**Kick-off: automatic laser toy for cats**

A national pet-shop chain wants an automatic laser toy under its own label, so that cats left alone for an hour get some exercise. We supply it finished, 60,000 a year. The chain renews its range every year and sends back batches with blemishes or scratches, so the outside has to come out right every time.

**What it does**
- It throws a red dot on the floor. The dot keeps moving and changes pace and direction. At full pace on fresh cells, one sweep takes 3 to 6 seconds.
- Without tools, the owner sets where it plays: anywhere from 0.4 to 1.2 m from the toy, over at least 100 degrees of the room, without moving the foot.
- One control starts and stops it. It stops by itself after 15 minutes.

**Safety**
- Laser class 2 to IEC 60825-1, at most 1 mW, with its warning label. On a level floor the beam always points below level, at every setting.
- Nobody can get a finger to the laser or its optics without breaking the toy.
- The cells can be reached only with a tool, and cells put in backwards do no harm.

**Power and size**
- 6 V from household alkaline cells, with 30 hours of play on a set.
- It stands on a shelf space of 140 x 140 mm, 260 mm high, and weighs at most 400 g with cells.
- With cells in, it rights itself after a push to 20 degrees. Owners will pick it up by the head.

**Surroundings and looks**
- Indoors, on floors with fluff and cat hair, which must not stop it.
- The chain's styling is a small companion figure: a rounded head on a slim, leaning body, glossy white with two glossy dark panels. No screws show while it stands.

Processes, suppliers and everything inside are open.

## Design

**A moving dot on thirty hours of cells**

The running time narrows things first. A 1 mW red module takes 20 mA, the controller up to 10 mA, and a small brushed motor running light takes about 25 mA. At 55 mA, 30 hours needs 1,650 mAh. I count on 1,800 mAh from an AA cell, so four in series last about 33 hours. AAA cells hold roughly half and fall short. Four C cells weigh about 260 g and would push the toy past 400 g. So it is four AA cells, 92 g together.

The obvious way to steer a dot is a laser on two small servos. Two of them take some 200 mA while they move, which leaves about 8 hours. One motor has to do it. I put the laser upright on a turning disc and lean it 6 degrees inward, so each turn sweeps a cone. A mirror in the head folds that cone out to the floor. The dot runs round one loop, and the motor's timed pulses change its pace and direction. The loop itself does not change until the owner moves it. I accept that for the running time.

Within the height limit I put the mirror's pivot at 207 mm. A mirror at angle m from level sends the middle of the cone out at 90 - 2m below level. At 27 degrees that is 36 degrees, and with the cone the beam spans 30 to 42: the dot runs 0.2 to 0.35 m from the foot's centre. At 38 degrees the beam spans 8 to 20 and the dot runs from about 0.55 to 1.4 m. These two angles become the mirror's stops.

**Getting the beam through a turning neck**

The owner also has to turn the head. With motor and laser up there, four wires would twist in the neck and 24 g would sit at the top of a leaning figure. I keep both in the body, with the disc on the neck's own axis, and no wire crosses the joint. The price is a laser that has to be aimed through the neck; the turning disc needs slip rings in either place.

The laser's foot stands 8.5 mm off the axis. Its inward lean brings the beam within about 2 mm of the axis at the mirror. Where the module enters the neck it sweeps a 22 mm circle, so a 24 mm bore is enough. The bought 40 x 24 mm mirror is much larger than the beam needs.

The neck is a shelf in the body between two flanges of the head, 33 mm across over a 29.4 mm bore. The head can't lift out when someone carries the toy by it. A 27 x 1.5 O-ring on a 27 mm root has 1.2 mm of room, which squeezes it by 20% and gives the friction. A sector on the lower flange meets two ribs at 60 degrees each way.

The mirror carrier turns on 3.5 mm trunnions. A coil spring of about 5.4 N presses it on two ribs that reach 6 mm from the pivot: 5.4 N x 0.3 x 4.4 mm, their mean radius, gives about 7 N mm, so it stays where it is set. A lever ends in a 3.2 mm pin in a slot under the right cheek. At 29.5 mm from the pivot a fingertip needs about 0.25 N, and the slot's ends are the stops.

**Seventeen turns a minute**

The motor is a 6 V can motor, 24.4 mm across, and turns at about 4,100 rpm in this circuit. Five equal stages of 12 to 36 teeth give 243 to 1, so the disc makes 17 turns a minute, one in 3.5 s. Equal stages let four of the wheels be one moulding, in acetal with module 0.5, stacked on two 2 mm steel pins.

Rated torque at the disc is 0.0006 N m x 243 x 0.59 = 0.086 N m. The wipers drag with 4 x 0.16 N x 0.3 x 11 mm, about 2 N mm, so power is no worry. A stall is. Unlimited, it gives 0.46 N m at the disc, which is 51 N on a 9 mm pitch radius. With 2.2 mm of tooth in mesh and a form factor of 0.3 that is about 150 MPa, and acetal yields near 65. A 36 ohm resistor in the motor's lead cuts the stall to 0.138 N m, 15 N and about 47 MPa, or 50 on fresh cells at 6.4 V. That is below yield, but nothing senses a stall, so it can last until the timer ends it. Whether the teeth creep in that time has to be worked out; if they do, the resistor must be larger.

The disc is a circuit board with two hard gold rings. Each ring has a phosphor bronze wiper with two fingers, set skew so that each finger has its own track and either can carry the current. The gold wears, so the fingers press lightly.

**Gloss with nothing behind it**

At 60,000 a year the shells are injection moulded, in ABS with its gloss straight from the tool. Sink marks are the risk. Body walls are 2 mm and the head's 2.2 mm. Most ribs, tubes and hooks begin about 1 mm thick, so that after draft their roots come to some 0.6 to 0.7 of the wall. The neck's stop ribs begin 1.2 mm thick and the drive's two screw bosses 4.2 mm across, so that their roots come to 1.4 mm, 0.7 of the wall; at 1.4 and 4.6 mm they would reach 1.6 mm and might show. The neck shelf still reaches 1.8 mm and may show. It must come down to 1.4 mm too, by a draft of about 0.2 degrees in place of 0.6: a thinner edge would let the head rock more, as the O-ring keeps the flanges from closing up. Whether so straight a shelf leaves the mould cleanly and still bears a lift by the head has to be worked out. The dark panels are plain 1.2 mm shells: an ABS visor, and a polycarbonate window tinted so deep that it looks black yet passes red light. Both are bonded into rebates, which also closes off the optics.

Body and head split along the middle plane. Screws through the body's side would show, so four come up from below and the rest of the seam is held by four snap hooks, two of them beside the neck. Hook ledges moulded into the right half would need slides drawn from inside the shell, so the ledges are separate studs bonded into plain tubes. Five flat pegs line the seam up. A fine groove, 0.3 mm wide, runs along it.

**Cells, button and wires**

The cells stand two by two in a bay moulded as one with the base plate. Lying flat they would sit about 20 mm lower, but the door would grow from 35 mm square to about 60 x 55. The four springs push with some 22 N; as bay and base plate are one piece, only they and the 3 mm door with its screw carry it. The door has a tongue and one screw.

The control board stands upright behind the button. The button's two guide pins slide in the board, some 15 mm behind the button's opening, so a press at the edge tilts it only slightly. It moves 0.6 mm free, which takes up the tolerances, then 0.25 mm on the switch. A transistor blocks a reversed set of cells and a 0.125 A resettable fuse guards against shorts. The battery pair has a 2-pole plug, and motor and laser share a 4-pole one, so they can't be swapped.

**Order of assembly**

The drive is built on its motor plate. The lit laser is turned in its seat until its cone is right within half a degree, then glued. The head is bonded up round its mirror. Drive, base and board go into the right body half, the head is lowered over the laser and slid onto the shelf, and the left half snaps on. Once all four base screws are in, they are sealed over with hard glue. Only the cells are meant to be changed. A failed laser means a new toy.

**Check against the memo**

- Sweep of 3 to 6 s: 3.5 s at 6 V, and about 3.3 s at the 6.4 V of fresh cells. That is too near 3 s to call met, as motors vary in speed; samples must be timed, and the program's full pace trimmed if any run too fast.
- Play from 0.4 to 1.2 m: about 0.2 to 1.4 m as drawn, but 1.2 m isn't sure on every toy. The errors listed under the next point can also lower the beam, by 3.8 degrees, and the far end then comes in to about 1 m. The mirror's upper stop must rise by a little over 1 degree, which takes about 2 of the 4 degrees left below level. Over 100 degrees: met, 120.
- Beam below level: met. The upper stop leaves 8 degrees. Head rock of about 1.2 degrees costs 2.4, spindle play 0.9 and aiming 0.5, so about 4 remain. If a cat knocks the toy over, the beam can point up, and without a tilt switch it would stay so until the timer stops it. So a ball switch on the control board cuts the laser once the toy leans 45 degrees any way; short of that, only the 1 mW limit and the timer guard. A test must show that a cat's pats don't trip it.
- Class 2: the bought module is rated for it at 1 mW, and the label is there; the finished toy's power is to be measured.
- One control, 15 minutes: the button is there; the timer and the changes of pace and direction are software, to be tested.
- Optics out of a finger's reach: met, as the only opening is the thumb slot, 3.8 mm wide, and the base can't be unscrewed. With bare screws it would come off with a screwdriver, and a thin finger might then get up past the drive to the laser. So the four screws that hold the base are sealed over with hard glue, which fills their crosses and the 0.7 mm below their heads, at the cost of any later repair.
- Cells behind a tool: met by the door screw. Reversal harmless: met for a whole set by the transistor. A single cell put in backwards could be charged by the other three, and the polarity signs alone wouldn't prevent it. So two ribs beside each plus contact stand 0.6 mm above it: a flat minus end rests on them and stays 0.6 mm off the contact, while a plus nub 1.2 mm high reaches it with 0.6 mm to spare. Their height has to be tried on several makes of cell.
- 30 hours: 33 by calculation, to be tested.
- Size: met, 120 x 127 x 229 mm. Mass: estimated at 305 to 333 g, to be weighed.
- Push to 20 degrees: estimated tipping angle 27, to be tested.
- Lifting by the head: the flanges overlap the shelf by 1.8 mm all round, and 333 g pulls with 3.3 N at rest. The shelf's strength under a jerk isn't shown yet and must be worked out along with its thinner root; the hooks need a pull test.
- Fluff: to be tested. The O-ring seals the neck, but the thumb slot is open and leads to the mirror and, through the bore, to the laser.
- Gloss: missed at the neck shelf, whose root is too thick; the rest is to be judged on first mouldings. No screws show: met, as all that can be seen are underneath.

The life of the gold rings is the least certain figure. I estimate 170 to 1,700 hours, and it needs a wear test before tooling.

I have yet to put the neck shelf's thinner root and the mirror's higher upper stop into the model that follows. Both hold up the release, as they are costly to alter once the moulds are cut.

design.py (build123d, millimetres) builds the pieces and their assembly, and ends with product, the parts list, where each made piece names the folder of its shop programs. Its other words: bodies: what moves as one, the first standing still; joins: how the copies of a body hold; joints: a tree, each at 0 in the pose drawn; holds_by: the pair that keeps a setting, or hand, or load; flexible: thin and springy; stops: copies that meet at the end of a range; couples: gears, screws, belts and cables; followers: pushed along until they touch; springs: their two ends; cables: drawn only; order: each copy with the way it comes from, and how far; show: about six seconds of the product at work; yearly: how many are made in a year; spec: the ratings, loads, sizes and flows of such a product; turn: leaves its place by turning; drives: what moves each axis; tools: tool points with their payload. Part 1 of 2:

FILE: design.py
"""Automatic laser toy for cats. The seam lies in x = 0; the column leans to -y, the button and the beam window face +y."""
import functools
import math

from build123d import *


WALL = 2
DRAFT = 1  # degrees
FINE_DRAFT = 0.6  # on ribs, posts and deep walls
SHELL_RIB, RIB_DRAFT = 0.95, 0.5  # ribs and tubes behind a glossy face start so thin that their roots come to 0.6 of the wall, the longest to about 0.7

# Foot: an oval dome
FLOOR_GAP = 1.5  # the pads lift the rim
FOOT_HALF_WIDTH, FOOT_HALF_LENGTH = 60, 63.5
FOOT_WIDEST_Z, FOOT_RISE, FOOT_FULLNESS = 6, 29.5, 2.5
RIM_ROUND, CREASE_BLEND = 1.2, 1.2
SEAM_LINE, SEAM_LINE_DEPTH = 0.3, 0.4  # the fine groove along the seam of body and head

# Column: oval sections, as z, front, back, half width
COLUMN = [(25, -49, 50, 38), (60, -33.5, 43, 37.5), (95, -33.5, 34, 35), (130, -41.5, 20.5, 31.5), (165, -49.5, 1.5, 29)]
VEE_TIP_Z, VEE_TIP_HALF, VEE_SPREAD, VEE_RISE = 88, 2.5, 0.28, 0.07  # the raised V widens and rises by so much a millimetre
SHOULDER_Z, SHOULDER_CREST_Y, SHOULDER_R, SHOULDER_CROSS_R, SHOULDER_ROUND = 168.5, -39, 115, 900, 4.2
NECK_Y, NECK_D, NECK_PLAY, NECK_LIP = -19.5, 31, 0.2, 0.5

# Head: an egg that points down toward the window
HEAD_Y, HEAD_Z, HEAD_TILT = -19, 197.5, -11
HEAD_WIDTH, HEAD_LENGTH, HEAD_HEIGHT = 78, 86, 57.5
HEAD_TAPER, HEAD_FULL_ACROSS, HEAD_FULL_ALONG = 0.1, 2.2, 2.35
HEAD_WALL, PANEL_WALL, PANEL_GAP, LEDGE = 2.2, 1.2, 0.06, 2.4
VISOR_EDGE = [(0, -56, 219), (15.5, -54, 218), (29, -47.5, 214), (38, -35, 205.5), (39, -23, 194), (36, -18.5, 185), (30, -23, 178), (25.5, -33, 176.5), (17, -44, 176.5), (0, -49, 176.5)]
VISOR_APEX = (0, -33, 191)  # the visor's edge points at it, square to the wall
WINDOW_Y, WINDOW_Z, WINDOW_LEAN = -9.5, 200, 31
NECK_FLARE = 2.5
LABEL_Y, LABEL_D, LABEL_T = -39, 22, 0.12

# Button
BUTTON_Z, BUTTON_FOOT_Z, BUTTON_APEX_Z, BUTTON_WIDTH, BUTTON_PROUD = 38, 28.9, 54.5, 19.6, 0.9
BUTTON_FLANK_R, BUTTON_TOP_R, BUTTON_CORNER_R, BUTTON_PLAY = 55, 3.8, 1.5, 0.25
BUTTON_FLANGE, BUTTON_WALL, STEM_SPAN, STEM_NOSE_SPAN, STEM_NOSE, STEM_BLADE = 1.5, 1.7, 6, 3.8, 1.5, 0.95
BUTTON_FREE_PLAY, SWITCH_TRAVEL = 0.6, 0.25  # the free play outlasts the tolerances of button, body, board and switch
BUTTON_TRAVEL = BUTTON_FREE_PLAY + SWITCH_TRAVEL
BUTTON_SPRING_D, BUTTON_SPRING_WIRE, BUTTON_SPRING_FREE = 5, 0.3, 13.5
GUIDE_ZS, GUIDE_D, GUIDE_HOLE_D, GUIDE_HEAD_D, GUIDE_HEAD, GUIDE_FLOAT = (29, 51), 2.5, 2.8, 3.8, 0.7, 0.4  # two pins slide in the board and are headed behind it

# Screws: ISO 7049 ST2.2 x 6.5 throughout
SCREW_D, SCREW_LENGTH, SCREW_HEAD_D, SCREW_HEAD = 2.2, 6.5, 4.2, 1.83
PILOT_D, CLEAR_D, BOSS_D, COUNTERBORE_D, LEAD_IN = 1.75, 2.6, 4.6, 5.2, 0.3
BOSS_WEB = 11  # so tall a web braces each long boss

# What joins the halves
LIP, LIP_HEIGHT, LIP_PLAY, RIB = 0.9, 1.5, 0.1, 1.1
PEG_BORE, PEG_T, PEG_LENGTH, PEG_NOSE = 3.4, 1, 4.5, 1  # flat pegs on ribs of the left half enter thin tubes of the right
PEG_GRIP, PEG_PLAY = 0.08, 0.1  # over a peg's corners: they bite in the body, and leave room for the solvent in the head
TUBE_D = PEG_BORE + 2 * SHELL_RIB
SEAM_PEGS = [(-55, 12), (-26.5, 60), (-42, 161.8), (55, 12), (19.5, 120)]  # y, z
HEAD_PEGS = [(-39, 222), (0, 175.5)]
SEAM_HOOKS = [(-38.5, 147), (7.5, 147), (-25.5, 88), (26.5, 96)]  # y, z of the catch studs; the first two flank the neck
HOOK_WIDTH, HOOK_T, HOOK_BAR, HOOK_GAP = 9, 0.95, 2.2, 0.2  # each hook is a flat tab of the left half, beside a tube of the right
HOOK_WINDOW, HOOK_WINDOW_X, CATCH_PLAY = 5.6, 2.5, 0.15  # its window lies beyond the lip, and drops over the stud's head
CATCH_X, CATCH_D, CATCH_NOSE_D, CATCH_RAMP, CATCH_LAND = 4.8, 7.3, 4.4, 2.6, 0.6  # the ledges are studs bonded in the tubes, as no slide can be drawn from inside the shell
CATCH_SHANK, CATCH_VENT_D = 6, 1.1
HOOK_Y, HOOK_LENGTH = -TUBE_D / 2 - HOOK_GAP - HOOK_T / 2, CATCH_X + CATCH_PLAY + HOOK_BAR  # from the stud's axis, and beyond the seam
SLOT_PLAY, FUNNEL, FUNNEL_LENGTH = 0.3, 0.5, 1.8  # slots for the edges of board and motor plate

# Neck bearing: a shelf in the body runs between two flanges of the head, on a 27 x 1.5 O-ring
SHELF_Z, SHELF, SHELF_BORE, SHELF_FRONT, SHELF_BACK = 156.5, 1.2, 29.4, -55, -1
NECK_RING_D, CORD, BEAM_BORE, FLANGE_D, FLANGE, GROOVE = 27, 1.5, 24, 33, 2, 1.8
NECK_TURN, STOP_R, NECK_STOP_T = 60, 19.5, 1.2
GROOVE_TOP_Z = SHELF_Z + 0.75

# Mirror
PIVOT_Z, MIRROR_SET, MIRROR_MIDDLE, MIRROR_SWING = 207, 37, 32.5, 5.5  # angles from the level; the whole sweep clears the window's edge by 6 at the lower stop, and still points 8 degrees down at the upper
MIRROR_WIDTH, MIRROR_HEIGHT, MIRROR_T, TAPE = 40, 24, 1, 0.1
CARRIER_T, TRUNNION_D, TRUNNION_SEAT, CHEEK_D = 1.6, 3.5, 4, 6
CARRIER_HALF = MIRROR_WIDTH / 2 + 0.2 + CARRIER_T
FRICTION_R, FRICTION_T, FRICTION_RELIEF = 6, 1.1, 0.3  # a coil spring on the right trunnion presses the carrier's left side on two ribs of the head, which reach so far from the pivot

# A lever of the carrier ends in a thumb pin, in a slot under the right cheek; the slot's ends stop the mirror
THUMB_R, THUMB_ANGLE, THUMB_D, THUMB_END_X, THUMB_PLAY = 29.5, 17, 3.2, 32, 0.3  # the angle from plumb, with the mirror midway
LEVER_T, LEVER_ROOT = 2.5, 7

# Gear train: five stages of 12 to 36 teeth, 243 to 1
MODULE, PINION_TEETH, WHEEL_TEETH, SHIFT, BACKLASH, STAGES = 0.5, 12, 36, 0.25, 0.1, 5
CENTRES = MODULE * (PINION_TEETH + WHEEL_TEETH) / 2 - 0.05  # a little close, as the gears part by their play under load
STAGE_RATIO = WHEEL_TEETH / PINION_TEETH
LAY_ANGLE = 20
LAY_AT = (CENTRES * math.cos(math.radians(LAY_ANGLE)), CENTRES * math.sin(math.radians(LAY_ANGLE)))
MOTOR_AT = (0, CENTRES)
LEVEL, WHEEL_FACE, OUTPUT_FACE, HUB_D, HUB, END_FLOAT, PINION_LENGTH = 2.6, 2, 2.5, 4.4, 0.3, 0.1, 4
PIN_D, PIN_LENGTH, PIN_FLOOR, RUN_PLAY = 2, 20, 0.9, 0.2  # ISO 2338 2 x 20
SPINDLE_D, SPINDLE_END_D, SPINDLE_FLAT, SPINDLE_KEY, KEY_GAP = 7, 5.4, 2.2, 1.6, 0.35
PIN_PLAY, PINION_GRIP, SLIP_PLAY = 0.05, 0.04, 0.2
DIMPLE_R, DIMPLE_D, DIMPLE = 4.8, 2.4, 0.6  # sinks the gate's stub in the web, away from the thrust faces

# Gear case; heights count from the top of the motor plate
DRIVE_Z, PLATE_T, STACK_Z, COVER_HEIGHT, COVER_WALL, COVER_R = 113, 1.6, 2.4, 17.7, 1.4, 11.7
PLATE_OUTLINE = [(-18, -12.8), (14, -12.8), (28, 2), (28, 16), (22, 34.5), (10, 34.5), (-26, 24), (-26, 14), (-18, 6)]
PLATE_SLOT_X, PLATE_SLOT_Y, PLATE_SLOT_LENGTH = 22.5, 18, 15  # where the left half takes the plate's edge
WIRE_SLOT_XS, WIRE_SLOT_Y = (-13, -10), 25.5  # slots that pinch the laser pair
EAR_OUT, EAR_HEIGHT, CUP_DEPTH = 13.5, 7.5, 4
JOURNAL, BEARING_TOP = 0.8, 25.2  # the spindle's bearing is straight so far; both then taper alike, up to just under the disc
DRIVE_LUGS, LUG_DROP, LUG_T, LUG_WIDTH, GUSSET = [(12, -6), (20, 29.5)], 6.5, 2.2, 7.2, 4.5  # x of the outer face, y
LUG_SEAT = 0.7  # so deep each boss of the body enters its lug
DRIVE_BOSS_D = 4.2  # these bosses stand behind a glossy face, so they are thinner than the others
MOTOR_D, MOTOR_LENGTH, MOTOR_CAP, MOTOR_BOSS_D, MOTOR_BOSS, MOTOR_SHAFT_D, MOTOR_SHAFT = 24.4, 12.3, 2.5, 6, 1.2, 2, 8  # RF-300 can
MOTOR_HOLE_R, MOTOR_TAB_R, MOTOR_TAB = 8.5, 8, 2.5
STRAP_PITCH, STRAP_WIDTH, STRAP_T = 30, 9, 0.8

# Laser disc and its two wipers
DISC_Z, DISC_D, DISC_T, DISC_PEG_R, DISC_PEG_D = 26, 32, 1.2, 5.5, 1.5
INNER_RING_R, OUTER_RING_R, RING_WIDTH = 8.5, 13.2, 3.6
WIPER_T, WIPER_SKEW, WIPER_RISE, WIPER_FREE, WIPER_BEND_R = 0.12, 45, 8, 8, 1  # skew to its ring, so that each finger has a track of its own; bent so many degrees further than it sits
FINGER_LENGTH, FINGER_WIDTH, FINGER_PITCH, FINGER_ROOT = 9.5, 2.2, 2.8, 0.6  # each finger presses with 0.16 N
WIPER_BASE, WIPER_WIDTH, WIPER_STUD_PITCH, WIPER_TAIL, WIPER_SEAT = 4.2, 7.4, 4, 2.4, 3
RIVET_D, RIVET_HEAD, RIVET_DOME, RIVET_SHANK, RIVET_HOLE_D = 2, 0.5, 4, 1, 1.1  # silver contact rivet 2 x 0.5
TAG_HOLE_D, STRIP_T = 0.9, 0.3
LASER_D, LASER_LENGTH, LASER_OFFSET, LASER_CANT, LASER_SEAT = 6.5, 14, 8.5, 6, 4
LASER_GRIP, LASER_PLAY, BARREL_WALL = 8, 0.3, 1.1  # the seat holds all of the module's barrel below its focus cap; the play takes the glue
CRUSH_RIB, CRUSH_GRIP = 0.6, 0.08  # four straight ribs in the seat give way to the module and leave it no tilt
ARM_T, ARM_HUB_D, ARM_HUB = 1.4, 8.4, 3
LASER_PAD_Y, LASER_PAD_PITCH = 9, 2.8

# Four AA cells (IEC LR6) stand two by two
BAY_Y, CELL_PITCH, CELL_D, CELL_LENGTH, BAY_WALL, BAY_RIB, BAY_RIB_DEPTH = 6, 15, 14.3, 50.3, 1.5, 2.7, 40
CELL_SPRING_D, CELL_SPRING_WIRE, CELL_SPRING_FITTED, CELL_SPRING_FREE = 5.5, 0.5, 4.4, 7.6
CONTACT_WIDTH, STUD_D, STUD_HEAD_D, STUD_HEAD, STUD_PITCH = 9, 1.6, 3, 0.6, 4.6
TERMINAL_STUD, TERMINAL_BEND, TERMINAL_TAB, TERMINAL_TAB_WIDTH = 5.4, 4.7, 5.5, 3
TERMINAL_BACK, TERMINAL_FRONT, TERMINAL_R = 7.9, 3.9, 1
PLUS_RIB, PLUS_RIB_T, PLUS_RIB_LENGTH = 0.6, 1, 4  # so far above a plus contact, and lower than a cell's nub
PLUS_RIB_AT = (CONTACT_WIDTH + PLUS_RIB_T) / 2 + 0.3  # from the cell's axis
DOOR_T = 3  # stiff enough for the four springs
BASE_TOP, DOOR_TOP = FLOOR_GAP + WALL, FLOOR_GAP + DOOR_T
ROOF_Z = DOOR_TOP + 2 * STRIP_T + CELL_LENGTH + CELL_SPRING_FITTED
BOX_SIDE, MOUTH_Z = 2 * (CELL_PITCH + BAY_WALL), DOOR_TOP + 0.3
SIGN_X, SIGN, SIGN_STROKE, SIGN_DEPTH = 23.5, 5, 1.2, 0.3  # the polarity sign beside each cell

# Base plate, moulded as one with the battery bay, and its door
BASE_PLAY, BASE_SCREW_X, BASE_SCREW_Y, SEAT_Z, CUP_FLOOR, BASE_LUG_HEIGHT = 0.3, 46, 20, 5.5, 1.5, 7.4
LUG_POCKET = 7.5  # it hollows each lug of the body from beside the screw up to the wall
PAD_D, PAD_T, PAD_X, PAD_Y = 10, 2, 34, 36
WELL, WELL_R, COLLAR_TOP, DOOR_PLAY = 35.5, 9.8, MOUTH_Z + WALL, 0.25
DOOR_SCREW_Y, DOOR_EAR_D, TONGUE_WIDTH, TONGUE, TONGUE_T = 23, 8.4, 12, 2, 1.4

# Control board, upright behind the button
BOARD_Y, BOARD_T, BOARD_WIDTH, BOARD_BELOW, BOARD_ABOVE, BOARD_TAB, BOARD_TAB_HEIGHT = 28.4, 1.6, 32, 16, 28, 6, 20
BACK_RIB, BACK_RIB_PITCH, BACK_RIB_GAP, LEDGE_X, LEDGE_T = 4, 10, 0.27, 9, 1.5  # two ribs of the right half back the board, two of the base plate lie under it
SWITCH_SIDE, SWITCH_BODY, SWITCH_HEIGHT, PLUNGER_D = 6, 3.5, 9.5, 3.5
TILT_AT, TILT_WIDTH, TILT_LENGTH, TILT_HEIGHT, TILT_PITCH = (-12.5, -8), 5, 8, 5, 2.5  # the tilt switch, placed from the button's switch; its pins clear the ribs behind the board
BATTERY_SOCKET, DRIVE_SOCKET = (7.5, 2), (-4.5, 4)  # x and poles, which differ so that the plugs can't be swapped
SOCKET_ROW, PH_PITCH, PH_HOLE_D = 21.5, 2, 0.75  # JST PH, side entry
PH_ENDS, PH_HEIGHT, PH_BACK, PH_MOUTH, PLUG_OUT = 1.9, 4.8, 1.35, 6.25, 2
WIRE_D = 1
STEM_Y = BOARD_Y + BOARD_T + SWITCH_HEIGHT + BUTTON_FREE_PLAY
BUTTON_SPRING_FITTED = SWITCH_HEIGHT - SWITCH_BODY + BUTTON_FREE_PLAY + STEM_NOSE


# ---------------------------------------------------------------- skin of the body
ARCS = ([k / 12 for k in range(13)], [0, 0.1, 0.24, 0.44, 0.7, 1])  # a half section: the column's oval, then the V


def column_row(z, wall):
    """Front, back and half width at z, on smooth curves through the rows of COLUMN."""
    def at(h):
        weights = [math.prod((h - b[0]) / (a[0] - b[0]) for b in COLUMN if b is not a) for a in COLUMN]
        return [sum(w * row[k] for w, row in zip(weights, COLUMN)) for k in (1, 2, 3)]
    return [v + way * wall * math.hypot(1, above - v) for v, above, way in zip(at(z), at(z + 1), (1, -1, -1))]


def column_point(arc, u, z, wall):
    front, back, half = column_row(z, wall)
    up = max(z - VEE_TIP_Z, 0)
    edge = math.pi - math.asin((VEE_TIP_HALF + VEE_SPREAD * up) / (half + wall))
    turn = edge + (math.pi - edge) * u if arc else edge * u
    proud = arc * VEE_RISE * up * up / (up + 8) * (1 - (1 - u) ** 4)
    return Vector(half * math.sin(turn), (front + back) / 2 - (back - front) / 2 * math.cos(turn) + proud, z)


def shoulder_z(x, y, wall):
    run = y - SHOULDER_CREST_Y
    return SHOULDER_Z - run ** 2 / (2 * SHOULDER_R) - x ** 2 / (2 * SHOULDER_CROSS_R) - slope(DRAFT) * x - wall * math.hypot(1, run / SHOULDER_R)


def slope(degrees):
    return math.tan(math.radians(degrees))


def blend(a, corner, b):
    return [a * (1 - t) ** 2 + corner * 2 * t * (1 - t) + b * t * t for t in (0, 0.25, 0.5, 0.75, 1)]


def body_line(arc, u, wall):
    """One line of the skin from the rim to the neck, zone by zone."""
    a, b, c, n = FOOT_HALF_WIDTH - wall, FOOT_HALF_LENGTH - wall, FOOT_RISE - wall, FOOT_FULLNESS
    crease, top = column_point(arc, u, 30, wall), column_point(arc, u, 160, wall)
    for _ in range(25):
        reach = math.hypot(crease.X / a, crease.Y / b)
        crease = column_point(arc, u, FOOT_WIDEST_Z + c * (1 - reach ** n) ** (1 / n), wall)
        top = column_point(arc, u, shoulder_z(top.X, top.Y, wall), wall)
    out = Vector(crease.X, crease.Y) / reach

    def dome(angle):
        r = (math.cos(angle) ** n + abs(math.sin(angle)) ** n) ** (-1 / n)
        return out * r * math.cos(angle) + Vector(0, 0, FOOT_WIDEST_Z + c * r * math.sin(angle))

    soft, round_ = CREASE_BLEND + wall / 2, SHOULDER_ROUND - 0.7 * wall
    rim = out + Vector(0, 0, FLOOR_GAP + slope(FINE_DRAFT) * out.X)
    first, last = 0 if wall else (rim.Z + RIM_ROUND - FOOT_WIDEST_Z) / c, math.atan2((crease.Z - FOOT_WIDEST_Z) / c, reach) - soft / 60
    foot = [dome(first + (last - first) * k / 7) for k in range(8)]
    lower = [column_point(arc, u, crease.Z + soft + (VEE_TIP_Z - crease.Z - soft) * k / 5, wall) for k in range(6)]
    upper = [column_point(arc, u, VEE_TIP_Z + (top.Z - round_ - VEE_TIP_Z) * k / 7, wall) for k in range(8)]
    neck = Vector(0, NECK_Y)
    ray = Vector(top.X, top.Y) - neck

    def deck(r):
        p = neck + ray.normalized() * r
        return p + Vector(0, 0, shoulder_z(p.X, p.Y, wall) + (0 if wall else NECK_LIP * math.exp((NECK_D / 2 - r) / 1.5)))

    shoulder = [deck(NECK_D / 2 - 0.3 + (ray.length - round_ - NECK_D / 2 + 0.3) * (k / 7) ** 1.4) for k in range(7, -1, -1)]
    start = [rim - Vector(0, 0, 3), foot[0]] if wall else blend(rim - out.normalized() * RIM_ROUND + Vector(0, 0, -slope(FINE_DRAFT) * out.normalized().X * RIM_ROUND), rim, foot[0])
    stub = [shoulder[-1], neck + ray.normalized() * 12 + Vector(0, 0, SHOULDER_Z + 3 - wall / 2)]
    return [start, foot, blend(foot[-1], crease, lower[0]), lower, upper, blend(upper[-1], top, shoulder[0]), shoulder, stub]


@functools.cache
def body_skin(wall=0):
    """The half at +x of foot, column and shoulder as one solid, and its face on the seam; with a wall, the room inside."""
    lines = [[body_line(arc, u, wall) for u in us] for arc, us in enumerate(ARCS)]
    faces, rims = [], []
    for zone, spots in enumerate(lines[0][0]):
        rings = [Wire([Edge.make_spline([line[zone][k] for line in arc], parameters=us) for arc, us in zip(lines, ARCS)]) for k in range(len(spots))]
        faces += Shell.make_loft(rings).faces()
        rims += [rings[0], rings[-1]]
    chords = [Edge.make_line(ring @ 0, ring @ 1) for ring in (rims[0], rims[-1])]
    faces += [Face(Wire([*ring.edges(), chord])) for ring, chord in zip((rims[0], rims[-1]), chords)]
    seam = Face(Wire([e for f in faces[:-2] for e in f.edges() if abs((e @ 0.5).X) < 1e-3] + chords))
    return Solid(Shell([*faces, seam])).fix(), seam


# ---------------------------------------------------------------- skin of the head
HEAD_PLACE = Pos(0, HEAD_Y, HEAD_Z) * Rot(HEAD_TILT, 0, 0)
WINDOW_PLACE = Pos(0, WINDOW_Y, WINDOW_Z) * Rot(WINDOW_LEAN, 0, 0)


def egg_point(along, around, depth):
    def on(a, b):
        end = (abs(math.cos(a)) ** HEAD_FULL_ALONG + abs(math.sin(a)) ** HEAD_FULL_ALONG) ** (-1 / HEAD_FULL_ALONG)
        side = (abs(math.cos(b)) ** HEAD_FULL_ACROSS + abs(math.sin(b)) ** HEAD_FULL_ACROSS) ** (-1 / HEAD_FULL_ACROSS)
        y = -end * math.cos(a)
        r = end * math.sin(a) * side * (1 - HEAD_TAPER * y)
        return Vector(-r * math.cos(b) * HEAD_WIDTH, y * HEAD_LENGTH, r * math.sin(b) * HEAD_HEIGHT) / 2
    if along in (0, math.pi):
        return Vector(0, (depth - HEAD_LENGTH / 2) * math.cos(along), 0)
    p, step = on(along, around), 1e-4
    return p - (on(along, around + step) - p).cross(on(along + step, around) - p).normalized() * depth


@functools.cache
def egg(depth=0):
    """The head's surface, so far below the outside."""
    rings = [Wire([Edge.make_spline([egg_point(math.pi * i / 24, math.pi * k / 12, depth) for k in range(24)], periodic=True, parameters=list(range(25)))]) for i in range(1, 24)]
    tips = [Vertex(*egg_point(along, 0, depth)) for along in (0, math.pi)]
    return Solid.make_loft([tips[0], *rings, tips[1]]).moved(HEAD_PLACE)


@functools.cache
def visor_cone(inset=0):
    """All that lies within the visor's edge, seen from inside the head."""
    apex = Vector(VISOR_APEX)
    edge = [Vector(p) for p in VISOR_EDGE] + [Vector(-x, y, z) for x, y, z in VISOR_EDGE[-2:0:-1]]
    edge = edge[-4:] + edge[:-4]
    ring = Wire([Edge.make_spline([apex + (p - apex) * 6 for p in edge], periodic=True)])
    return Solid.make_loft([Vertex(*apex), ring, Vertex(0, -500, VISOR_APEX[2])], ruled=True).moved(Pos(0, -inset, 0))


@functools.cache
def window_cone(inset=0):
    """All that lies on the window's side of its edge: a plane, but for the draft."""
    with BuildPart() as cone:
        with BuildSketch(Plane.YZ):
            Polygon((inset + 1, 0), (inset - 4, 150), (200, 150), (200, 0), align=None)
        revolve(axis=Axis.Y)
    return cone.part.moved(WINDOW_PLACE * Rot(0, -90, 0))


# ---------------------------------------------------------------- features that many pieces share
X, Y, Z = Vector(1, 0, 0), Vector(0, 1, 0), Vector(0, 0, 1)
ON_BASE = (Align.CENTER, Align.CENTER, Align.MIN)
CORNERS = [(-1, -1), (1, -1), (1, 1), (-1, 1)]


def post(at, way, d, length, draft=0, mode=Mode.ADD):
    """A round post or hole of diameter d at its start; it narrows by the draft, or widens if that is negative."""
    with Locations(Plane(at, z_dir=way)):
        if draft:
            Cone(d / 2, d / 2 - length * slope(draft), length, align=ON_BASE, mode=mode)
        else:
            Cylinder(d / 2, length, align=ON_BASE, mode=mode)


def hole(at, way, d, depth, seat=None, lead=LEAD_IN, draft=FINE_DRAFT):
    """A cored hole with a lead-in; it has draft only beyond the depth that seats."""
    at, seat = Vector(at), seat or depth
    post(at, way, d, seat, mode=Mode.SUBTRACT)
    if depth > seat:
        post(at + way * seat, way, d, depth - seat, draft, Mode.SUBTRACT)
    post(at, way, d + 2 * lead, lead, 45, Mode.SUBTRACT)


def peg(at, way, d, length):
    post(at, way, d, length - LEAD_IN)
    post(Vector(at) + way * (length - LEAD_IN), way, d, LEAD_IN, 45)


def wall_rib(x, y, z, width, height, reach=45, draft=RIB_DRAFT, mode=Mode.ADD):
    """A rib along X from x into the wall, width by height at its free end; a pocket narrows instead."""
    grow = 2 * reach * slope(draft) * (1 if mode == Mode.ADD else -1)
    ends = [Plane.YZ.offset(at) * Pos(y, z) * Face.make_rect(width + more, height + more) for at, more in ((x, 0), (x + reach, grow))]
    add(Solid.make_loft([end.outer_wire() for end in ends], ruled=True), mode=mode)


def turned(profile):
    with BuildSketch(Plane.XZ) as section:
        Polygon(*profile, align=None)
    revolve(section.sketch, Axis.Z)


def peg_width(over):
    """Of a flat peg whose corners stand so far over its socket's bore."""
    return math.sqrt((PEG_BORE + over) ** 2 - PEG_T ** 2)


@functools.cache
def seam_post(socket):
    """Along X, with a rib that ties it to the wall at +Y. The right half has a tube, cored down to the wall; the left has only the rib, which carries the peg."""
    start = 0 if socket else -PEG_BORE / 2
    with BuildPart() as fitting:
        wall_rib(0, start + 6, 0, 12, PEG_T, reach=36)
        if socket:
            post((0, 0, 0), X, TUBE_D, 36, -RIB_DRAFT)
            hole((0, 0, 0), X, PEG_BORE, 37, LEAD_IN, lead=0.2, draft=RIB_DRAFT)
    return fitting.part


@functools.cache
def flat_peg(over):
    """It goes on from the rib of a left half, and ends in a lead-in."""
    with BuildPart() as blade:
        for run, nose in ((0, 0), (PEG_LENGTH - PEG_NOSE, 0), (PEG_LENGTH, PEG_NOSE)):
            less = 2 * run * slope(RIB_DRAFT)
            with BuildSketch(Plane.YZ.offset(-run)):
                Rectangle(peg_width(over) - less - nose, PEG_T - less)
        loft(ruled=True)
    return blade.part


# ---------------------------------------------------------------- body halves
def button_outline(grow=0):
    """The arch as seen from behind the toy's back, on Plane.XZ."""
    left, right, apex = (-BUTTON_WIDTH / 2, BUTTON_FOOT_Z + 0.4), (BUTTON_WIDTH / 2, BUTTON_FOOT_Z + 0.4), (0, BUTTON_APEX_Z)
    with BuildLine(mode=Mode.PRIVATE) as sides:
        RadiusArc(left, apex, BUTTON_FLANK_R)
        RadiusArc(apex, right, BUTTON_FLANK_R)
        ThreePointArc(right, (0, BUTTON_FOOT_Z), left)
    with BuildSketch() as arch:
        for k, side in enumerate(sides.edges()):
            with Locations(side.arc_center):
                Circle(side.radius + grow, mode=Mode.INTERSECT if k else Mode.ADD)
        fillet(arch.vertices().sort_by(Axis.Y)[-1], BUTTON_TOP_R + grow)
        fillet(arch.vertices().group_by(Axis.Y)[0], max(BUTTON_CORNER_R + grow, 0.4))
    return arch.face()


def button_prism(grow, start, end, draft=0):
    face = Plane.XZ.offset(-start) * button_outline(grow)
    if not draft:
        return Solid.extrude(face, Y * (end - start))
    far = Plane.XZ.offset(-end) * button_outline(grow - abs(end - start) * slope(draft))
    return Solid.make_loft([face.outer_wire(), far.outer_wire()], ruled=True)


def body_openings(grow=0):
    """For the neck and the button."""
    neck = Solid.make_cylinder(NECK_D / 2 + NECK_PLAY + grow, 18, Plane((0, NECK_Y, SHELF_Z + 2), x_dir=-X, z_dir=Z))
    return [neck, button_prism(BUTTON_PLAY + grow, 40, 50)]


BASE_LUGS = [(BASE_SCREW_X, y, SEAT_Z) for y in (-BASE_SCREW_Y, BASE_SCREW_Y)]  # seats of the base plate's screws, drawn at +x
HOOK_PLACES, PEG_PLACES = ([Pos(0, y, z) * Rot(0 if y > NECK_Y else 180, 0, 0) for y, z in spots] for spots in (SEAM_HOOKS, SEAM_PEGS))  # Y points to the wall


def lug_cores():
    """The pilot hole in each lug, and the pocket that hollows it up to the wall; they are drawn downward."""
    with BuildPart() as cores:
        for x, y, z in BASE_LUGS:
            post((x, y, z - 1), Z, PILOT_D, SCREW_LENGTH + 0.6)
            with BuildSketch(Plane.XY.offset(z - 1)):
                with Locations((x + BOSS_D / 2, y)):
                    RectangleRounded(LUG_POCKET, BOSS_D - 2 * SHELL_RIB, 0.5, align=(Align.MIN, Align.CENTER))
            extrude(amount=SCREW_LENGTH + 1, taper=DRAFT)
    return cores.part


def hook_tab(end):
    """A hook of the left half from its nose to x = end, before its window."""
    with BuildPart() as tab:
        for x in (-HOOK_LENGTH, end):
            grow = 2 * x * slope(RIB_DRAFT)
            with BuildSketch(Plane.YZ.offset(x)):
                with Locations((HOOK_Y, 0)):
                    Rectangle(HOOK_T + grow, HOOK_WIDTH + grow)
        loft(ruled=True)
    return tab.part


def hook_window():
    with BuildPart() as window:
        with Locations((-HOOK_WINDOW_X, HOOK_Y - HOOK_T / 2 - 0.2, 0)):
            Box(CATCH_X + CATCH_PLAY - HOOK_WINDOW_X, HOOK_T + 1.2, HOOK_WINDOW, align=(Align.MAX, Align.MIN, Align.CENTER))
    return window.part


def make_catch_stud():
    """Its cone leads a hook on, and its square ledge holds it; the vent lets the air and solvent out of its tube. The ledge lies on z = 0, the shank below."""
    vent, head, shank = CATCH_VENT_D / 2, CATCH_D / 2, (PEG_BORE - PEG_PLAY) / 2
    end, top = shank - CATCH_SHANK * slope(RIB_DRAFT), CATCH_LAND + CATCH_RAMP
    with BuildPart() as stud:
        turned([(vent + (CATCH_SHANK + top) * slope(FINE_DRAFT), -CATCH_SHANK), (end - 0.1, -CATCH_SHANK), (end, LEAD_IN - CATCH_SHANK), (shank, 0),
                (head, 0), (head, CATCH_LAND), (CATCH_NOSE_D / 2, top), (vent, top)])
    return stud.part


def edge_slot(x, y, z, width, height):
    """A slot with a funnel at its mouth, for the edge of a plate that is width by height."""
    width, height = width + SLOT_PLAY, height + SLOT_PLAY
    wall_rib(x, y, z, width + 2 * SHELL_RIB, height + 2 * SHELL_RIB)
    wall_rib(x, y, z, width, height, reach=20, mode=Mode.SUBTRACT)
    with BuildSketch(Plane.YZ.offset(x)) as mouth:
        with Locations((y, z)):
            Rectangle(width + 2 * FUNNEL, height + 2 * FUNNEL)
    extrude(mouth.sketch, FUNNEL_LENGTH + 0.3, taper=math.degrees(math.atan(FUNNEL / FUNNEL_LENGTH)), mode=Mode.SUBTRACT)


@functools.cache
def body_room(right):
    """The room in one half, drawn at +x, less all that stands in it."""
    with BuildPart() as fittings:
        wall_rib(0, (SHELF_FRONT + SHELF_BACK) / 2, SHELF_Z, SHELF_BACK - SHELF_FRONT, SHELF, draft=FINE_DRAFT)
        post((0, NECK_Y, SHELF_Z - 2), Z, SHELF_BORE, 4, mode=Mode.SUBTRACT)
        wall_rib(FLANGE_D / 2 + 0.6, NECK_Y, SHELF_Z - 1.4, NECK_STOP_T, 2.8)  # stop for the head
        add([seam_post(right).moved(place) for place in PEG_PLACES])
        for x, y, z in BASE_LUGS:
            wall_rib(x - BOSS_D / 2, y, z + BASE_LUG_HEIGHT / 2, BOSS_D, BASE_LUG_HEIGHT - 0.05)
        add(lug_cores(), mode=Mode.SUBTRACT)
        edge_slot((BOARD_WIDTH + SLOT_PLAY) / 2, BOARD_Y + BOARD_T / 2, BUTTON_Z, BOARD_T, BOARD_TAB_HEIGHT)
        if right:
            add([seam_post(True).moved(place * Pos(CATCH_X, 0, 0)) for place in HOOK_PLACES])
            for x, y, z in [(x - LUG_SEAT, NECK_Y + y, DRIVE_Z - LUG_DROP) for x, y in DRIVE_LUGS]:
                post((x, y, z), X, DRIVE_BOSS_D, 25, -RIB_DRAFT)
                wall_rib(x + LUG_SEAT + 0.5, y, z - BOSS_WEB / 2, SHELL_RIB, BOSS_WEB)
                hole((x, y, z), X, PILOT_D, 17, 5, draft=RIB_DRAFT)
            for side in (-1, 1):
                wall_rib(0.5, BOARD_Y - BACK_RIB_GAP - BACK_RIB / 2, BUTTON_Z + side * BACK_RIB_PITCH / 2, BACK_RIB, SHELL_RIB)
        else:
            add([hook_tab(35).moved(place) for place in HOOK_PLACES])
            edge_slot(PLATE_SLOT_X, NECK_Y + PLATE_SLOT_Y, DRIVE_Z - PLATE_T / 2, PLATE_SLOT_LENGTH, PLATE_T)
    return body_skin(WALL)[0].cut(*fittings.solids())


def seam_strip(outer, inner, start, end):
    """A band of the seam's face between two depths, drawn out along X."""
    band = body_skin(outer)[1].cut(body_skin(inner)[1], Plane.YZ * Pos(0, BASE_TOP - 10) * Face.make_rect(200, 20))
    return Part([Solid.extrude(face.moved(Pos(start, 0, 0)), X * (end - start)) for face in band.faces()])


def body_groove():
    return seam_strip(WALL - LIP - 1.5 * LIP_PLAY, WALL + 2 * LIP_PLAY, 0, LIP_HEIGHT + 2 * LIP_PLAY)


def body_seam_line():
    """This half's share of the groove that shows along the seam."""
    with BuildPart() as line:
        extrude((Plane.YZ * Pos(0, SHOULDER_Z / 2) * Face.make_rect(2 * FOOT_HALF_LENGTH + 10, SHOULDER_Z + 20)).cut(body_skin(SEAM_LINE_DEPTH)[1]).face(), SEAM_LINE / 2, X)
    return line.part


def body_tongue():
    """The lip, the pegs and the hooks of the left half, before it is mirrored."""
    with BuildPart() as tongue:
        add(seam_strip(WALL - LIP - LIP_PLAY / 2, WALL - LIP_PLAY / 2, -LIP_HEIGHT, 0))
        add(body_openings(), mode=Mode.SUBTRACT)
        with Locations((0, 0, BASE_TOP)):
            Box(10, 200, 0.6, mode=Mode.SUBTRACT)
        with Locations((0, NECK_Y, SHOULDER_Z)):
            Box(10, NECK_D + 5, 20, mode=Mode.SUBTRACT)
        add([flat_peg(PEG_GRIP).moved(place) for place in PEG_PLACES])
        add([hook_tab(0).moved(place) for place in HOOK_PLACES])
    return tongue.part


def body_shell(right):
    with BuildPart() as shell:
        add(body_skin()[0])
        add(body_room(right), mode=Mode.SUBTRACT)
        add(body_openings(), mode=Mode.SUBTRACT)
        add(body_seam_line(), mode=Mode.SUBTRACT)
    return shell.part


def make_body_right():
    with BuildPart() as half:
        add(body_shell(True))
        add(body_groove(), mode=Mode.SUBTRACT)
    return half.part


def make_body_left():
    with BuildPart() as half:
        add(body_shell(False))
        add(body_tongue())
        add([hook_window().moved(place) for place in HOOK_PLACES], mode=Mode.SUBTRACT)
        mirror(about=Plane.YZ, mode=Mode.REPLACE)
    return half.part


def button_back():
    """The plane of the button's back; it leans with the column."""
    back, above = (column_row(z, 0)[1] for z in (BUTTON_Z, BUTTON_Z + 1))
    return Plane((0, back - 4.9, BUTTON_Z), x_dir=X, z_dir=(0, 1, back - above))


def button_crown(depth):
    """The column's curve at the button, so far below the button's face."""
    front, back, half = column_row(BUTTON_Z, 0)
    radius = half ** 2 / ((back - front) / 2)
    axis = button_back().offset(4.9 + BUTTON_PROUD - radius)
    return Solid.make_cylinder(radius - depth, 60, Plane(axis.origin - axis.y_dir * 30, x_dir=-axis.z_dir, z_dir=axis.y_dir))


def button_hollow():
    with BuildPart() as hollow:
        add(button_prism(-BUTTON_WALL, 38, 52, FINE_DRAFT))
        add(button_crown(BUTTON_WALL), mode=Mode.INTERSECT)
    return hollow.part


def make_button(staked=True):
    """It stands in the body's coordinates. Heat forms the heads of its guide pins, which keep it on the board until the body is shut."""
    with BuildPart() as flange:
        add(button_prism(BUTTON_FLANGE, 38, 52))
        add(button_crown(BUTTON_PROUD + WALL + 0.1), mode=Mode.INTERSECT)
    with BuildPart() as button:
        add(button_prism(0.08, 38, 52, FINE_DRAFT))
        add(button_crown(0), mode=Mode.INTERSECT)
        fillet(button.faces().sort_by(Axis.Y)[-1].edges(), 0.7)
        add(flange.part)
        split(bisect_by=button_back())
        add(button_hollow(), mode=Mode.SUBTRACT)
        for start, span in ((STEM_Y, STEM_NOSE_SPAN), (STEM_Y + STEM_NOSE, STEM_SPAN)):  # a cross works the switch; the spring sits on its shoulder
            with BuildSketch(Plane.XZ.offset(-start)):
                with Locations((0, BUTTON_Z)):
                    with PolarLocations(0, 2, angular_range=180):
                        Rectangle(span, STEM_BLADE if span < STEM_SPAN else STEM_BLADE + 0.1)
            extrude(amount=start - button_back().origin.Y - 4.9, taper=-FINE_DRAFT)
        back, neck, seat = button_back(), BOARD_Y - GUIDE_FLOAT, BOARD_Y + BOARD_T + BUTTON_TRAVEL
        for z in GUIDE_ZS:
            root = back.origin.Y + (BUTTON_Z - z) * back.z_dir.Z / back.z_dir.Y + 0.6
            post((0, seat, z), Y, GUIDE_D, root - seat, -FINE_DRAFT)
            if staked:
                post((0, seat, z), -Y, GUIDE_D, seat - neck)
                post((0, neck, z), -Y, GUIDE_HEAD_D, GUIDE_HEAD)
            else:
                peg((0, seat, z), -Y, GUIDE_D, seat - neck + GUIDE_HEAD * (GUIDE_HEAD_D / GUIDE_D) ** 2)
    return button.part


# ---------------------------------------------------------------- head
HEAD_PEG_PLACES = [Pos(0, y, z) * Rot(math.copysign(90, z - HEAD_Z), 0, 0) for y, z in HEAD_PEGS]


def neck_stop():
    """A sector on the lower flange; its edges meet the ribs under the shelf."""
    middle, half = GROOVE_TOP_Z - GROOVE - FLANGE / 2, FLANGE / 2 - 0.18
    with BuildPart() as stop:
        with BuildSketch(Plane.XY.offset(middle)):
            Circle(STOP_R)
            for side in (-1, 1):
                with Locations(Rot(0, 0, -side * NECK_TURN)):
                    with Locations((0, -NECK_STOP_T / 2 - 0.02)):
                        Rectangle(60, 30, align=(Align.CENTER, Align.MIN), mode=Mode.SUBTRACT)
        extrude(amount=half, both=True)
        with BuildSketch(Plane.XZ):
            with Locations((0, middle)):
                Polygon((0, half), (-half / slope(FINE_DRAFT), 0), (0, -half), (half / slope(FINE_DRAFT), 0), align=None)
        extrude(amount=STOP_R + 1, both=True, mode=Mode.INTERSECT)
    return stop.part.moved(Pos(0, NECK_Y, 0))


@functools.cache
def head_blank():
    """Egg and neck, with the rebates and the openings for both panels; the half at +x is used."""
    top, low, neck, flange, root = GROOVE_TOP_Z, GROOVE_TOP_Z - GROOVE, NECK_D / 2, FLANGE_D / 2, NECK_RING_D / 2
    lean = (flange - root) * slope(3)  # draft on the flanges
    with BuildPart() as spigot:
        turned([(0, low - FLANGE), (BEAM_BORE / 2 - 1, low - FLANGE), (flange, low - FLANGE + 2 * lean), (flange, low - lean), (root, low), (root, top - 0.4 * lean),
                (flange, top + 0.6 * lean), (flange, top + FLANGE - 0.3), (neck, top + FLANGE), (neck, HEAD_Z - 15), (0, HEAD_Z - 15)])
    with BuildPart() as head:
        add(egg())
        add(spigot.part.moved(Pos(0, NECK_Y, 0) * Rot(0, 0, 180)))
        fillet([e for e in head.edges() if SHOULDER_Z - 2 < e.bounding_box().min.Z and e.bounding_box().max.Z < SHOULDER_Z + 8], NECK_FLARE)
        add(neck_stop())
        for cone in (visor_cone, window_cone):
            add(cone().cut(egg(PANEL_WALL + PANEL_GAP)), mode=Mode.SUBTRACT)
            add(cone(LEDGE), mode=Mode.SUBTRACT)
    return head.part


def friction_ribs():
    """Their ends stand proud of the left socket and lie along the carrier's side, which the mirror spring presses on them."""
    inner = TRUNNION_D / 2 + SHELL_RIB
    with BuildPart() as ribs:
        for side in (-1, 1):
            wall_rib(CARRIER_HALF, side * (inner + FRICTION_R) / 2, 0, FRICTION_R - inner, FRICTION_T, reach=20)
    return ribs.part.moved(Pos(0, NECK_Y, PIVOT_Z) * Rot(MIRROR_MIDDLE, 0, 0))


@functools.cache
def head_room(right):
    """The room in the head and the way for the beam, less all that stands in the half at +x."""
    with BuildPart() as fittings:
        socket = (CARRIER_HALF + (CELL_SPRING_FITTED if right else FRICTION_RELIEF), NECK_Y, PIVOT_Z)
        post(socket, X, TRUNNION_D + RUN_PLAY + 2 * SHELL_RIB + LEAD_IN, 20, -RIB_DRAFT)
        if not right:
            add(friction_ribs())
        hole(socket, X, TRUNNION_D + RUN_PLAY, 21, 1, lead=0.15, draft=RIB_DRAFT)
        add([seam_post(right).moved(place) for place in HEAD_PEG_PLACES])
    with BuildPart() as bore:
        step = GROOVE_TOP_Z + FLANGE
        turned([(0, step - 10), (BEAM_BORE / 2, step - 10), (BEAM_BORE / 2, step - 1), (NECK_D / 2 - WALL, step + 1), (NECK_D / 2 - WALL, HEAD_Z - 15), (0, HEAD_Z - 15)])
    with BuildPart() as room:
        add(egg(HEAD_WALL))
        add(bore.part.moved(Pos(0, NECK_Y, 0) * Rot(0, 0, 180)))
        split(bisect_by=Plane.YZ)
        add(fittings.part, mode=Mode.SUBTRACT)
    return room.part


def head_seam_line():
    """This half's share of the groove that shows along the seam."""
    foot = GROOVE_TOP_Z + FLANGE + 1
    with BuildSketch() as outside:
        with Locations((HEAD_Y, foot)):
            Rectangle(HEAD_LENGTH + 10, HEAD_HEIGHT + 20, align=(Align.CENTER, Align.MIN))
        with Locations((NECK_Y, foot)):
            Rectangle(NECK_D - 2 * SEAM_LINE_DEPTH, HEAD_HEIGHT, mode=Mode.SUBTRACT)
    with BuildPart() as line:
        extrude(Plane.YZ * outside.face(), SEAM_LINE / 2, X)
        add(egg(SEAM_LINE_DEPTH), mode=Mode.SUBTRACT)
    return line.part


def thumb_slot():
    """The arc in which the thumb pin runs, through the right cheek."""
    swing = MIRROR_SWING - math.degrees((THUMB_PLAY + 0.03) / THUMB_R)
    with BuildSketch() as arc:
        SlotArc(CenterArc((NECK_Y, PIVOT_Z), THUMB_R, THUMB_ANGLE - 90 - swing, 2 * swing, mode=Mode.PRIVATE), THUMB_D + 2 * THUMB_PLAY)
    with BuildPart() as slot:
        extrude(Plane.YZ.offset(CARRIER_HALF) * arc.face(), THUMB_END_X + 3 - CARRIER_HALF, X, taper=-FINE_DRAFT)
    return slot.part


def head_shell(right):
    with BuildPart() as shell:
        add(head_blank())
        split(bisect_by=Plane.YZ)
        add(head_room(right), mode=Mode.SUBTRACT)
        add(head_seam_line(), mode=Mode.SUBTRACT)
    return shell.part


def head_pegs():
    with BuildPart() as pegs:
        add([flat_peg(-PEG_PLAY).moved(place) for place in HEAD_PEG_PLACES])
    return pegs.part


def make_head_right():
    with BuildPart() as half:
        add(head_shell(True))
        add(thumb_slot(), mode=Mode.SUBTRACT)
    return half.part


def make_head_left():
    with BuildPart() as half:
        add(head_shell(False))
        add(head_pegs())
        mirror(about=Plane.YZ, mode=Mode.REPLACE)
    return half.part


def make_visor():
    """A plain shell of one thickness, so that nothing marks its gloss. It is bonded in its rebate, and nothing reaches the mirror or the laser."""
    with BuildPart() as visor:
        add(egg())
        add(visor_cone(2 * PANEL_GAP), mode=Mode.INTERSECT)
        add(egg(PANEL_WALL), mode=Mode.SUBTRACT)
    return visor.part


def make_window():
    """Deeply tinted; it looks black and passes the red beam."""
    with BuildPart() as window:
        add(egg())
        add(window_cone(PANEL_GAP), mode=Mode.INTERSECT)
        add(egg(PANEL_WALL), mode=Mode.SUBTRACT)
    return window.part


def make_label():
    with BuildPart() as label:
        post((0, LABEL_Y, HEAD_Z + 20), Z, LABEL_D, 15)
        add(egg(-LABEL_T - 0.02), mode=Mode.INTERSECT)
        add(egg(-0.02), mode=Mode.SUBTRACT)
    return label.part


THUMB_AT = (-Z * THUMB_R).rotate(Axis.X, THUMB_ANGLE - MIRROR_MIDDLE)  # on the carrier


def lever_x(z):
    """The inner face of the carrier's lever, which leans outward for its draft."""
    return MIRROR_WIDTH / 2 + 0.3 - z * slope(FINE_DRAFT)


def make_mirror_carrier():
    """It turns about X; the mirror lies on its underside, and the lever hangs beside it."""
    with BuildPart() as carrier:
        with BuildSketch():
            RectangleRounded(2 * CARRIER_HALF, MIRROR_HEIGHT + 0.4 + 2 * CARRIER_T, 2.5)
        extrude(amount=CARRIER_T, both=True)
        with BuildSketch():
            RectangleRounded(MIRROR_WIDTH + 0.4, MIRROR_HEIGHT + 0.4, 0.5)
        extrude(amount=-CARRIER_T, mode=Mode.SUBTRACT)
        for side, gap in ((-1, FRICTION_RELIEF), (1, CELL_SPRING_FITTED)):  # the right trunnion is longer than the free spring, and finds its socket first
            post(X * side * CARRIER_HALF, -X * side, CHEEK_D, CARRIER_T - 0.2)
            peg(X * side * CARRIER_HALF, X * side, TRUNNION_D, gap + TRUNNION_SEAT)
        for z, width in ((CARRIER_T, LEVER_ROOT - 0.1), (0, LEVER_ROOT), (THUMB_AT.Z, THUMB_D + 0.4)):
            with BuildSketch(Plane.XY.offset(z)):
                with Locations((lever_x(z), THUMB_AT.Y)):
                    Rectangle(LEVER_T, width, align=(Align.MIN, Align.CENTER))
        loft(ruled=True)
        start = lever_x(THUMB_AT.Z) + 0.1
        post(THUMB_AT + X * start, X, THUMB_D, THUMB_END_X - start)
        fillet(carrier.faces().sort_by(Axis.X)[-1].edges(), THUMB_D / 4)
    return carrier.part


def make_mirror():
    with BuildPart() as glass:
        Box(MIRROR_WIDTH, MIRROR_HEIGHT, MIRROR_T, align=ON_BASE)
    return glass.part


def make_neck_ring():
    with BuildPart() as ring:
        Torus((NECK_RING_D + CORD) / 2, CORD / 2)
    return ring.part


# ---------------------------------------------------------------- gear train
def gear_outline(teeth, shift, turn=0):
    """Involute teeth of 20 degrees; one points along X."""
    pitch = MODULE * teeth / 2
    base, root, tip = pitch * math.cos(math.radians(20)), pitch + MODULE * (shift - 1.25), pitch + MODULE * (shift + 0.95)
    involute = lambda r: math.sqrt(max(r * r / base ** 2 - 1, 0)) - math.acos(min(base / r, 1))
    thick = MODULE * (math.pi / 2 + 2 * shift * slope(20)) - BACKLASH / 2
    start = max(root, base)
    edges = []
    for k in range(teeth):
        def spot(r, side, tooth=k):
            half = math.degrees(thick / (2 * pitch) + involute(pitch) - involute(r))
            return Vector(r, 0).rotate(Axis.Z, turn + 360 * tooth / teeth + side * half)
        for side in (-1, 1):
            edges.append(Edge.make_three_point_arc(*(spot(r, side) for r in (start, (start + tip) / 2, tip))))
            if start > root:
                edges.append(Edge.make_line(spot(root, side), spot(start, side)))
        edges += [Edge.make_line(spot(tip, -1), spot(tip, 1)), Edge.make_line(spot(root, 1), spot(root, -1, k + 1))]
    return Face(Wire(edges))


def wheel(face):
    post((0, 0, 0), Z, HUB_D, HUB)
    add(Solid.extrude(gear_outline(WHEEL_TEETH, -SHIFT, 180 / WHEEL_TEETH).moved(Pos(0, 0, HUB)), Z * face))
    post((DIMPLE_R, 0, HUB), Z, DIMPLE_D, DIMPLE, 15, Mode.SUBTRACT)


def make_pinion(bore=MOTOR_SHAFT_D - PINION_GRIP):
    with BuildPart() as pinion:
        extrude(gear_outline(PINION_TEETH, SHIFT), PINION_LENGTH, Z)
        hole((0, 0, 0), Z, bore, PINION_LENGTH, lead=LEAD_IN + (MOTOR_SHAFT_D - PINION_GRIP - bore) / 2)
    return pinion.part


def make_compound_gear():
    with BuildPart() as gear:
        wheel(WHEEL_FACE)
        extrude(gear_outline(PINION_TEETH, SHIFT).moved(Pos(0, 0, HUB + WHEEL_FACE)), 2 * LEVEL - END_FLOAT - HUB - WHEEL_FACE, Z)
        hole((0, 0, 0), Z, PIN_D + RUN_PLAY, 2 * LEVEL, lead=0.2)
    return gear.part


def gear_z(stage):
    return STACK_Z + stage * LEVEL + END_FLOAT / 2


def spindle_end(play=0):
    with BuildSketch() as end:
        Circle(SPINDLE_END_D / 2 + play)
        with Locations((SPINDLE_FLAT + play, 0)):
            Rectangle(3, 6, align=(Align.MIN, Align.CENTER), mode=Mode.SUBTRACT)
    return end.face()

def make_output_gear():
    """The last wheel and the spindle that carries the disc."""
    z = gear_z(STAGES - 1)
    thrust, journal, shoulder = COVER_HEIGHT - COVER_WALL - END_FLOAT - z, COVER_HEIGHT - COVER_WALL + JOURNAL - z, DISC_Z - z
    top = shoulder + DISC_T + SPINDLE_KEY - KEY_GAP
    with BuildPart() as gear:
        wheel(OUTPUT_FACE)
        post((0, 0, HUB + OUTPUT_FACE), Z, SPINDLE_D + 2, thrust - HUB - OUTPUT_FACE, 3 * DRAFT)
        post((0, 0, thrust), Z, SPINDLE_D, journal - thrust)
        post((0, 0, journal), Z, SPINDLE_D, shoulder - journal, FINE_DRAFT)
        extrude(spindle_end().moved(Pos(0, 0, shoulder)), top - shoulder, Z)
        hole((0, 0, 0), Z, PIN_D + RUN_PLAY, pin_top() + 1 - z, lead=0.2)
        hole((0, 0, top), -Z, PILOT_D, top - pin_top() + z, 2.5, lead=0.15)
    return gear.part


def pin_top():
    return PIN_FLOOR - PLATE_T + PIN_LENGTH


def make_gear_pin():
    with BuildPart() as pin:
        Cylinder(PIN_D / 2, PIN_LENGTH, align=ON_BASE)
        chamfer(pin.edges().filter_by(GeomType.CIRCLE), 0.2)
    return pin.part


def case_outline(radius):
    """The gear case lies so far round its three shafts."""
    with BuildSketch() as outline:
        Polygon((0, 0), LAY_AT, MOTOR_AT, align=None)
        offset(amount=radius)
    return outline.face()


COVER_SCREWS = [Vector(along, 0).rotate(Axis.Z, LAY_ANGLE) for along in (-EAR_OUT, CENTRES + EAR_OUT)]
STRAP_SCREWS = [Vector(side * STRAP_PITCH / 2, CENTRES, -PLATE_T - MOTOR_LENGTH) for side in (-1, 1)]


def make_motor_plate():
    motor = Vector(*MOTOR_AT, -PLATE_T)
    with BuildPart() as plate:
        with BuildSketch() as outline:
            Polygon(*PLATE_OUTLINE, align=None)
            fillet(outline.vertices().group_by(Axis.Y)[0], 10)
            fillet([v for v in outline.vertices() if (round(v.X, 1), round(v.Y, 1)) in PLATE_OUTLINE], 4)
        extrude(amount=-PLATE_T)
        extrude(case_outline(COVER_R - COVER_WALL - 0.1) - case_outline(COVER_R - COVER_WALL - 0.1 - RIB), 1.2, Z)  # locates the cover
        for at, height in (((0, 0), STACK_Z), (LAY_AT, STACK_Z + LEVEL)):
            post((*at, 0), Z, BOSS_D + 0.2, height, DRAFT)
            hole((*at, height), -Z, PIN_D + PIN_PLAY, height + PLATE_T - PIN_FLOOR)
        post(motor, -Z, MOTOR_D + 3, CUP_DEPTH, DRAFT)
        for at in STRAP_SCREWS:
            post(at, Z, BOSS_D, MOTOR_LENGTH, -FINE_DRAFT)
            hole(at, Z, PILOT_D, 10, 6)
        post(motor, -Z, MOTOR_D + 0.2, CUP_DEPTH, -DRAFT, Mode.SUBTRACT)
        post(motor, Z, MOTOR_BOSS_D + 0.15, PLATE_T, mode=Mode.SUBTRACT)
        for side in (-1, 1):
            peg(motor + Y * side * MOTOR_HOLE_R, -Z, 1.3, 1.5)  # in the can's M2 holes, to keep it from turning
        for x, y in DRIVE_LUGS:
            with BuildSketch(Plane.XY.offset(-PLATE_T)):
                with Locations((x - LUG_T / 2, y)):
                    Rectangle(LUG_T + 0.1, LUG_WIDTH)
            extrude(amount=PLATE_T - LUG_DROP - LUG_WIDTH / 2, taper=FINE_DRAFT)
            for side in (-1, 1):  # gussets
                for z, reach, thickness in ((-PLATE_T, GUSSET, RIB + 0.1), (-LUG_DROP - 2, 0.2, RIB - 0.1)):
                    with BuildSketch(Plane.XY.offset(z)):
                        with Locations((x - LUG_T / 2, y + side * (LUG_WIDTH - RIB - 0.3) / 2)):
                            Rectangle(reach + LUG_T / 2, thickness, align=(Align.MAX, Align.CENTER))
                loft()
            post((x + 1, y, -LUG_DROP), -X, CLEAR_D, LUG_T + 2, mode=Mode.SUBTRACT)
            hole((x + 0.05, y, -LUG_DROP), -X, DRIVE_BOSS_D + SLIP_PLAY, LUG_SEAT + 0.05)  # a pilot for the body's boss
        with BuildSketch():
            with Locations(*[(x, WIRE_SLOT_Y + 5 - WIRE_D / 2) for x in WIRE_SLOT_XS]):
                SlotOverall(10, WIRE_D, rotation=90)
        extrude(amount=-PLATE_T, mode=Mode.SUBTRACT)
        for at in COVER_SCREWS:
            post(at, -Z, CLEAR_D, PLATE_T, mode=Mode.SUBTRACT)
    return plate.part


def cover_room():
    return extrude(case_outline(COVER_R - COVER_WALL), COVER_HEIGHT - COVER_WALL, Z, taper=FINE_DRAFT, mode=Mode.PRIVATE)


WIPER_BEND = Pos(0, 0, WIPER_T + WIPER_BEND_R) * Rot(0, WIPER_RISE, 0) * Pos(0, 0, -WIPER_T - WIPER_BEND_R)  # from a wiper's base to its fingers, which point along -X
RIVET_PLACES = [WIPER_BEND * Pos(-FINGER_LENGTH, side * FINGER_PITCH / 2, WIPER_T) for side in (-1, 1)]
WIPER_TOUCH = (WIPER_BEND * Pos(-FINGER_LENGTH, 0, WIPER_T + RIVET_HEAD - RIVET_DOME)).position + Z * RIVET_DOME  # midway between its two contacts
WIPER_PLACES = [Pos(0, y, DISC_Z) * Rot(0, 0, WIPER_SKEW) * Pos(-WIPER_TOUCH) for y in (INNER_RING_R, -OUTER_RING_R)]  # they touch the disc on opposite sides of the spindle
WIPER_STUDS = [(WIPER_BASE / 2, side * WIPER_STUD_PITCH / 2) for side in (-1, 1)]


def make_gear_cover(staked=True):
    top, bearing = COVER_HEIGHT, COVER_HEIGHT - COVER_WALL
    with BuildPart() as cover:
        extrude(case_outline(COVER_R), top, Z, taper=FINE_DRAFT)
        for at in COVER_SCREWS:
            post(at, Z, BOSS_D + 0.2, EAR_HEIGHT, DRAFT)
            hole(at, Z, PILOT_D, EAR_HEIGHT - 1.2, 2.5)
        add(cover_room(), mode=Mode.SUBTRACT)
        post((0, 0, top), Z, SPINDLE_D + 3, BEARING_TOP - top, DRAFT)
        hole((0, 0, bearing), Z, SPINDLE_D + RUN_PLAY, BEARING_TOP + 1 - bearing, JOURNAL)
        lay_top = gear_z(STAGES - 2) + 2 * LEVEL + END_FLOAT
        post((*LAY_AT, lay_top), Z, BOSS_D - 0.2, pin_top() + 1.5 - lay_top)
        hole((*LAY_AT, lay_top), Z, PIN_D + 0.1, pin_top() + 0.4 - lay_top)
        for place in WIPER_PLACES:  # a seat and two studs for each wiper
            with BuildSketch(Plane(place)):
                with Locations((WIPER_BASE / 2, 0)):
                    SlotCenterToCenter(WIPER_STUD_PITCH, WIPER_SEAT, rotation=90)
            extrude(amount=top - place.position.Z, taper=-DRAFT)
            studs([(place * Pos(*at)).position for at in WIPER_STUDS], Z, staked, WIPER_T)
    return cover.part
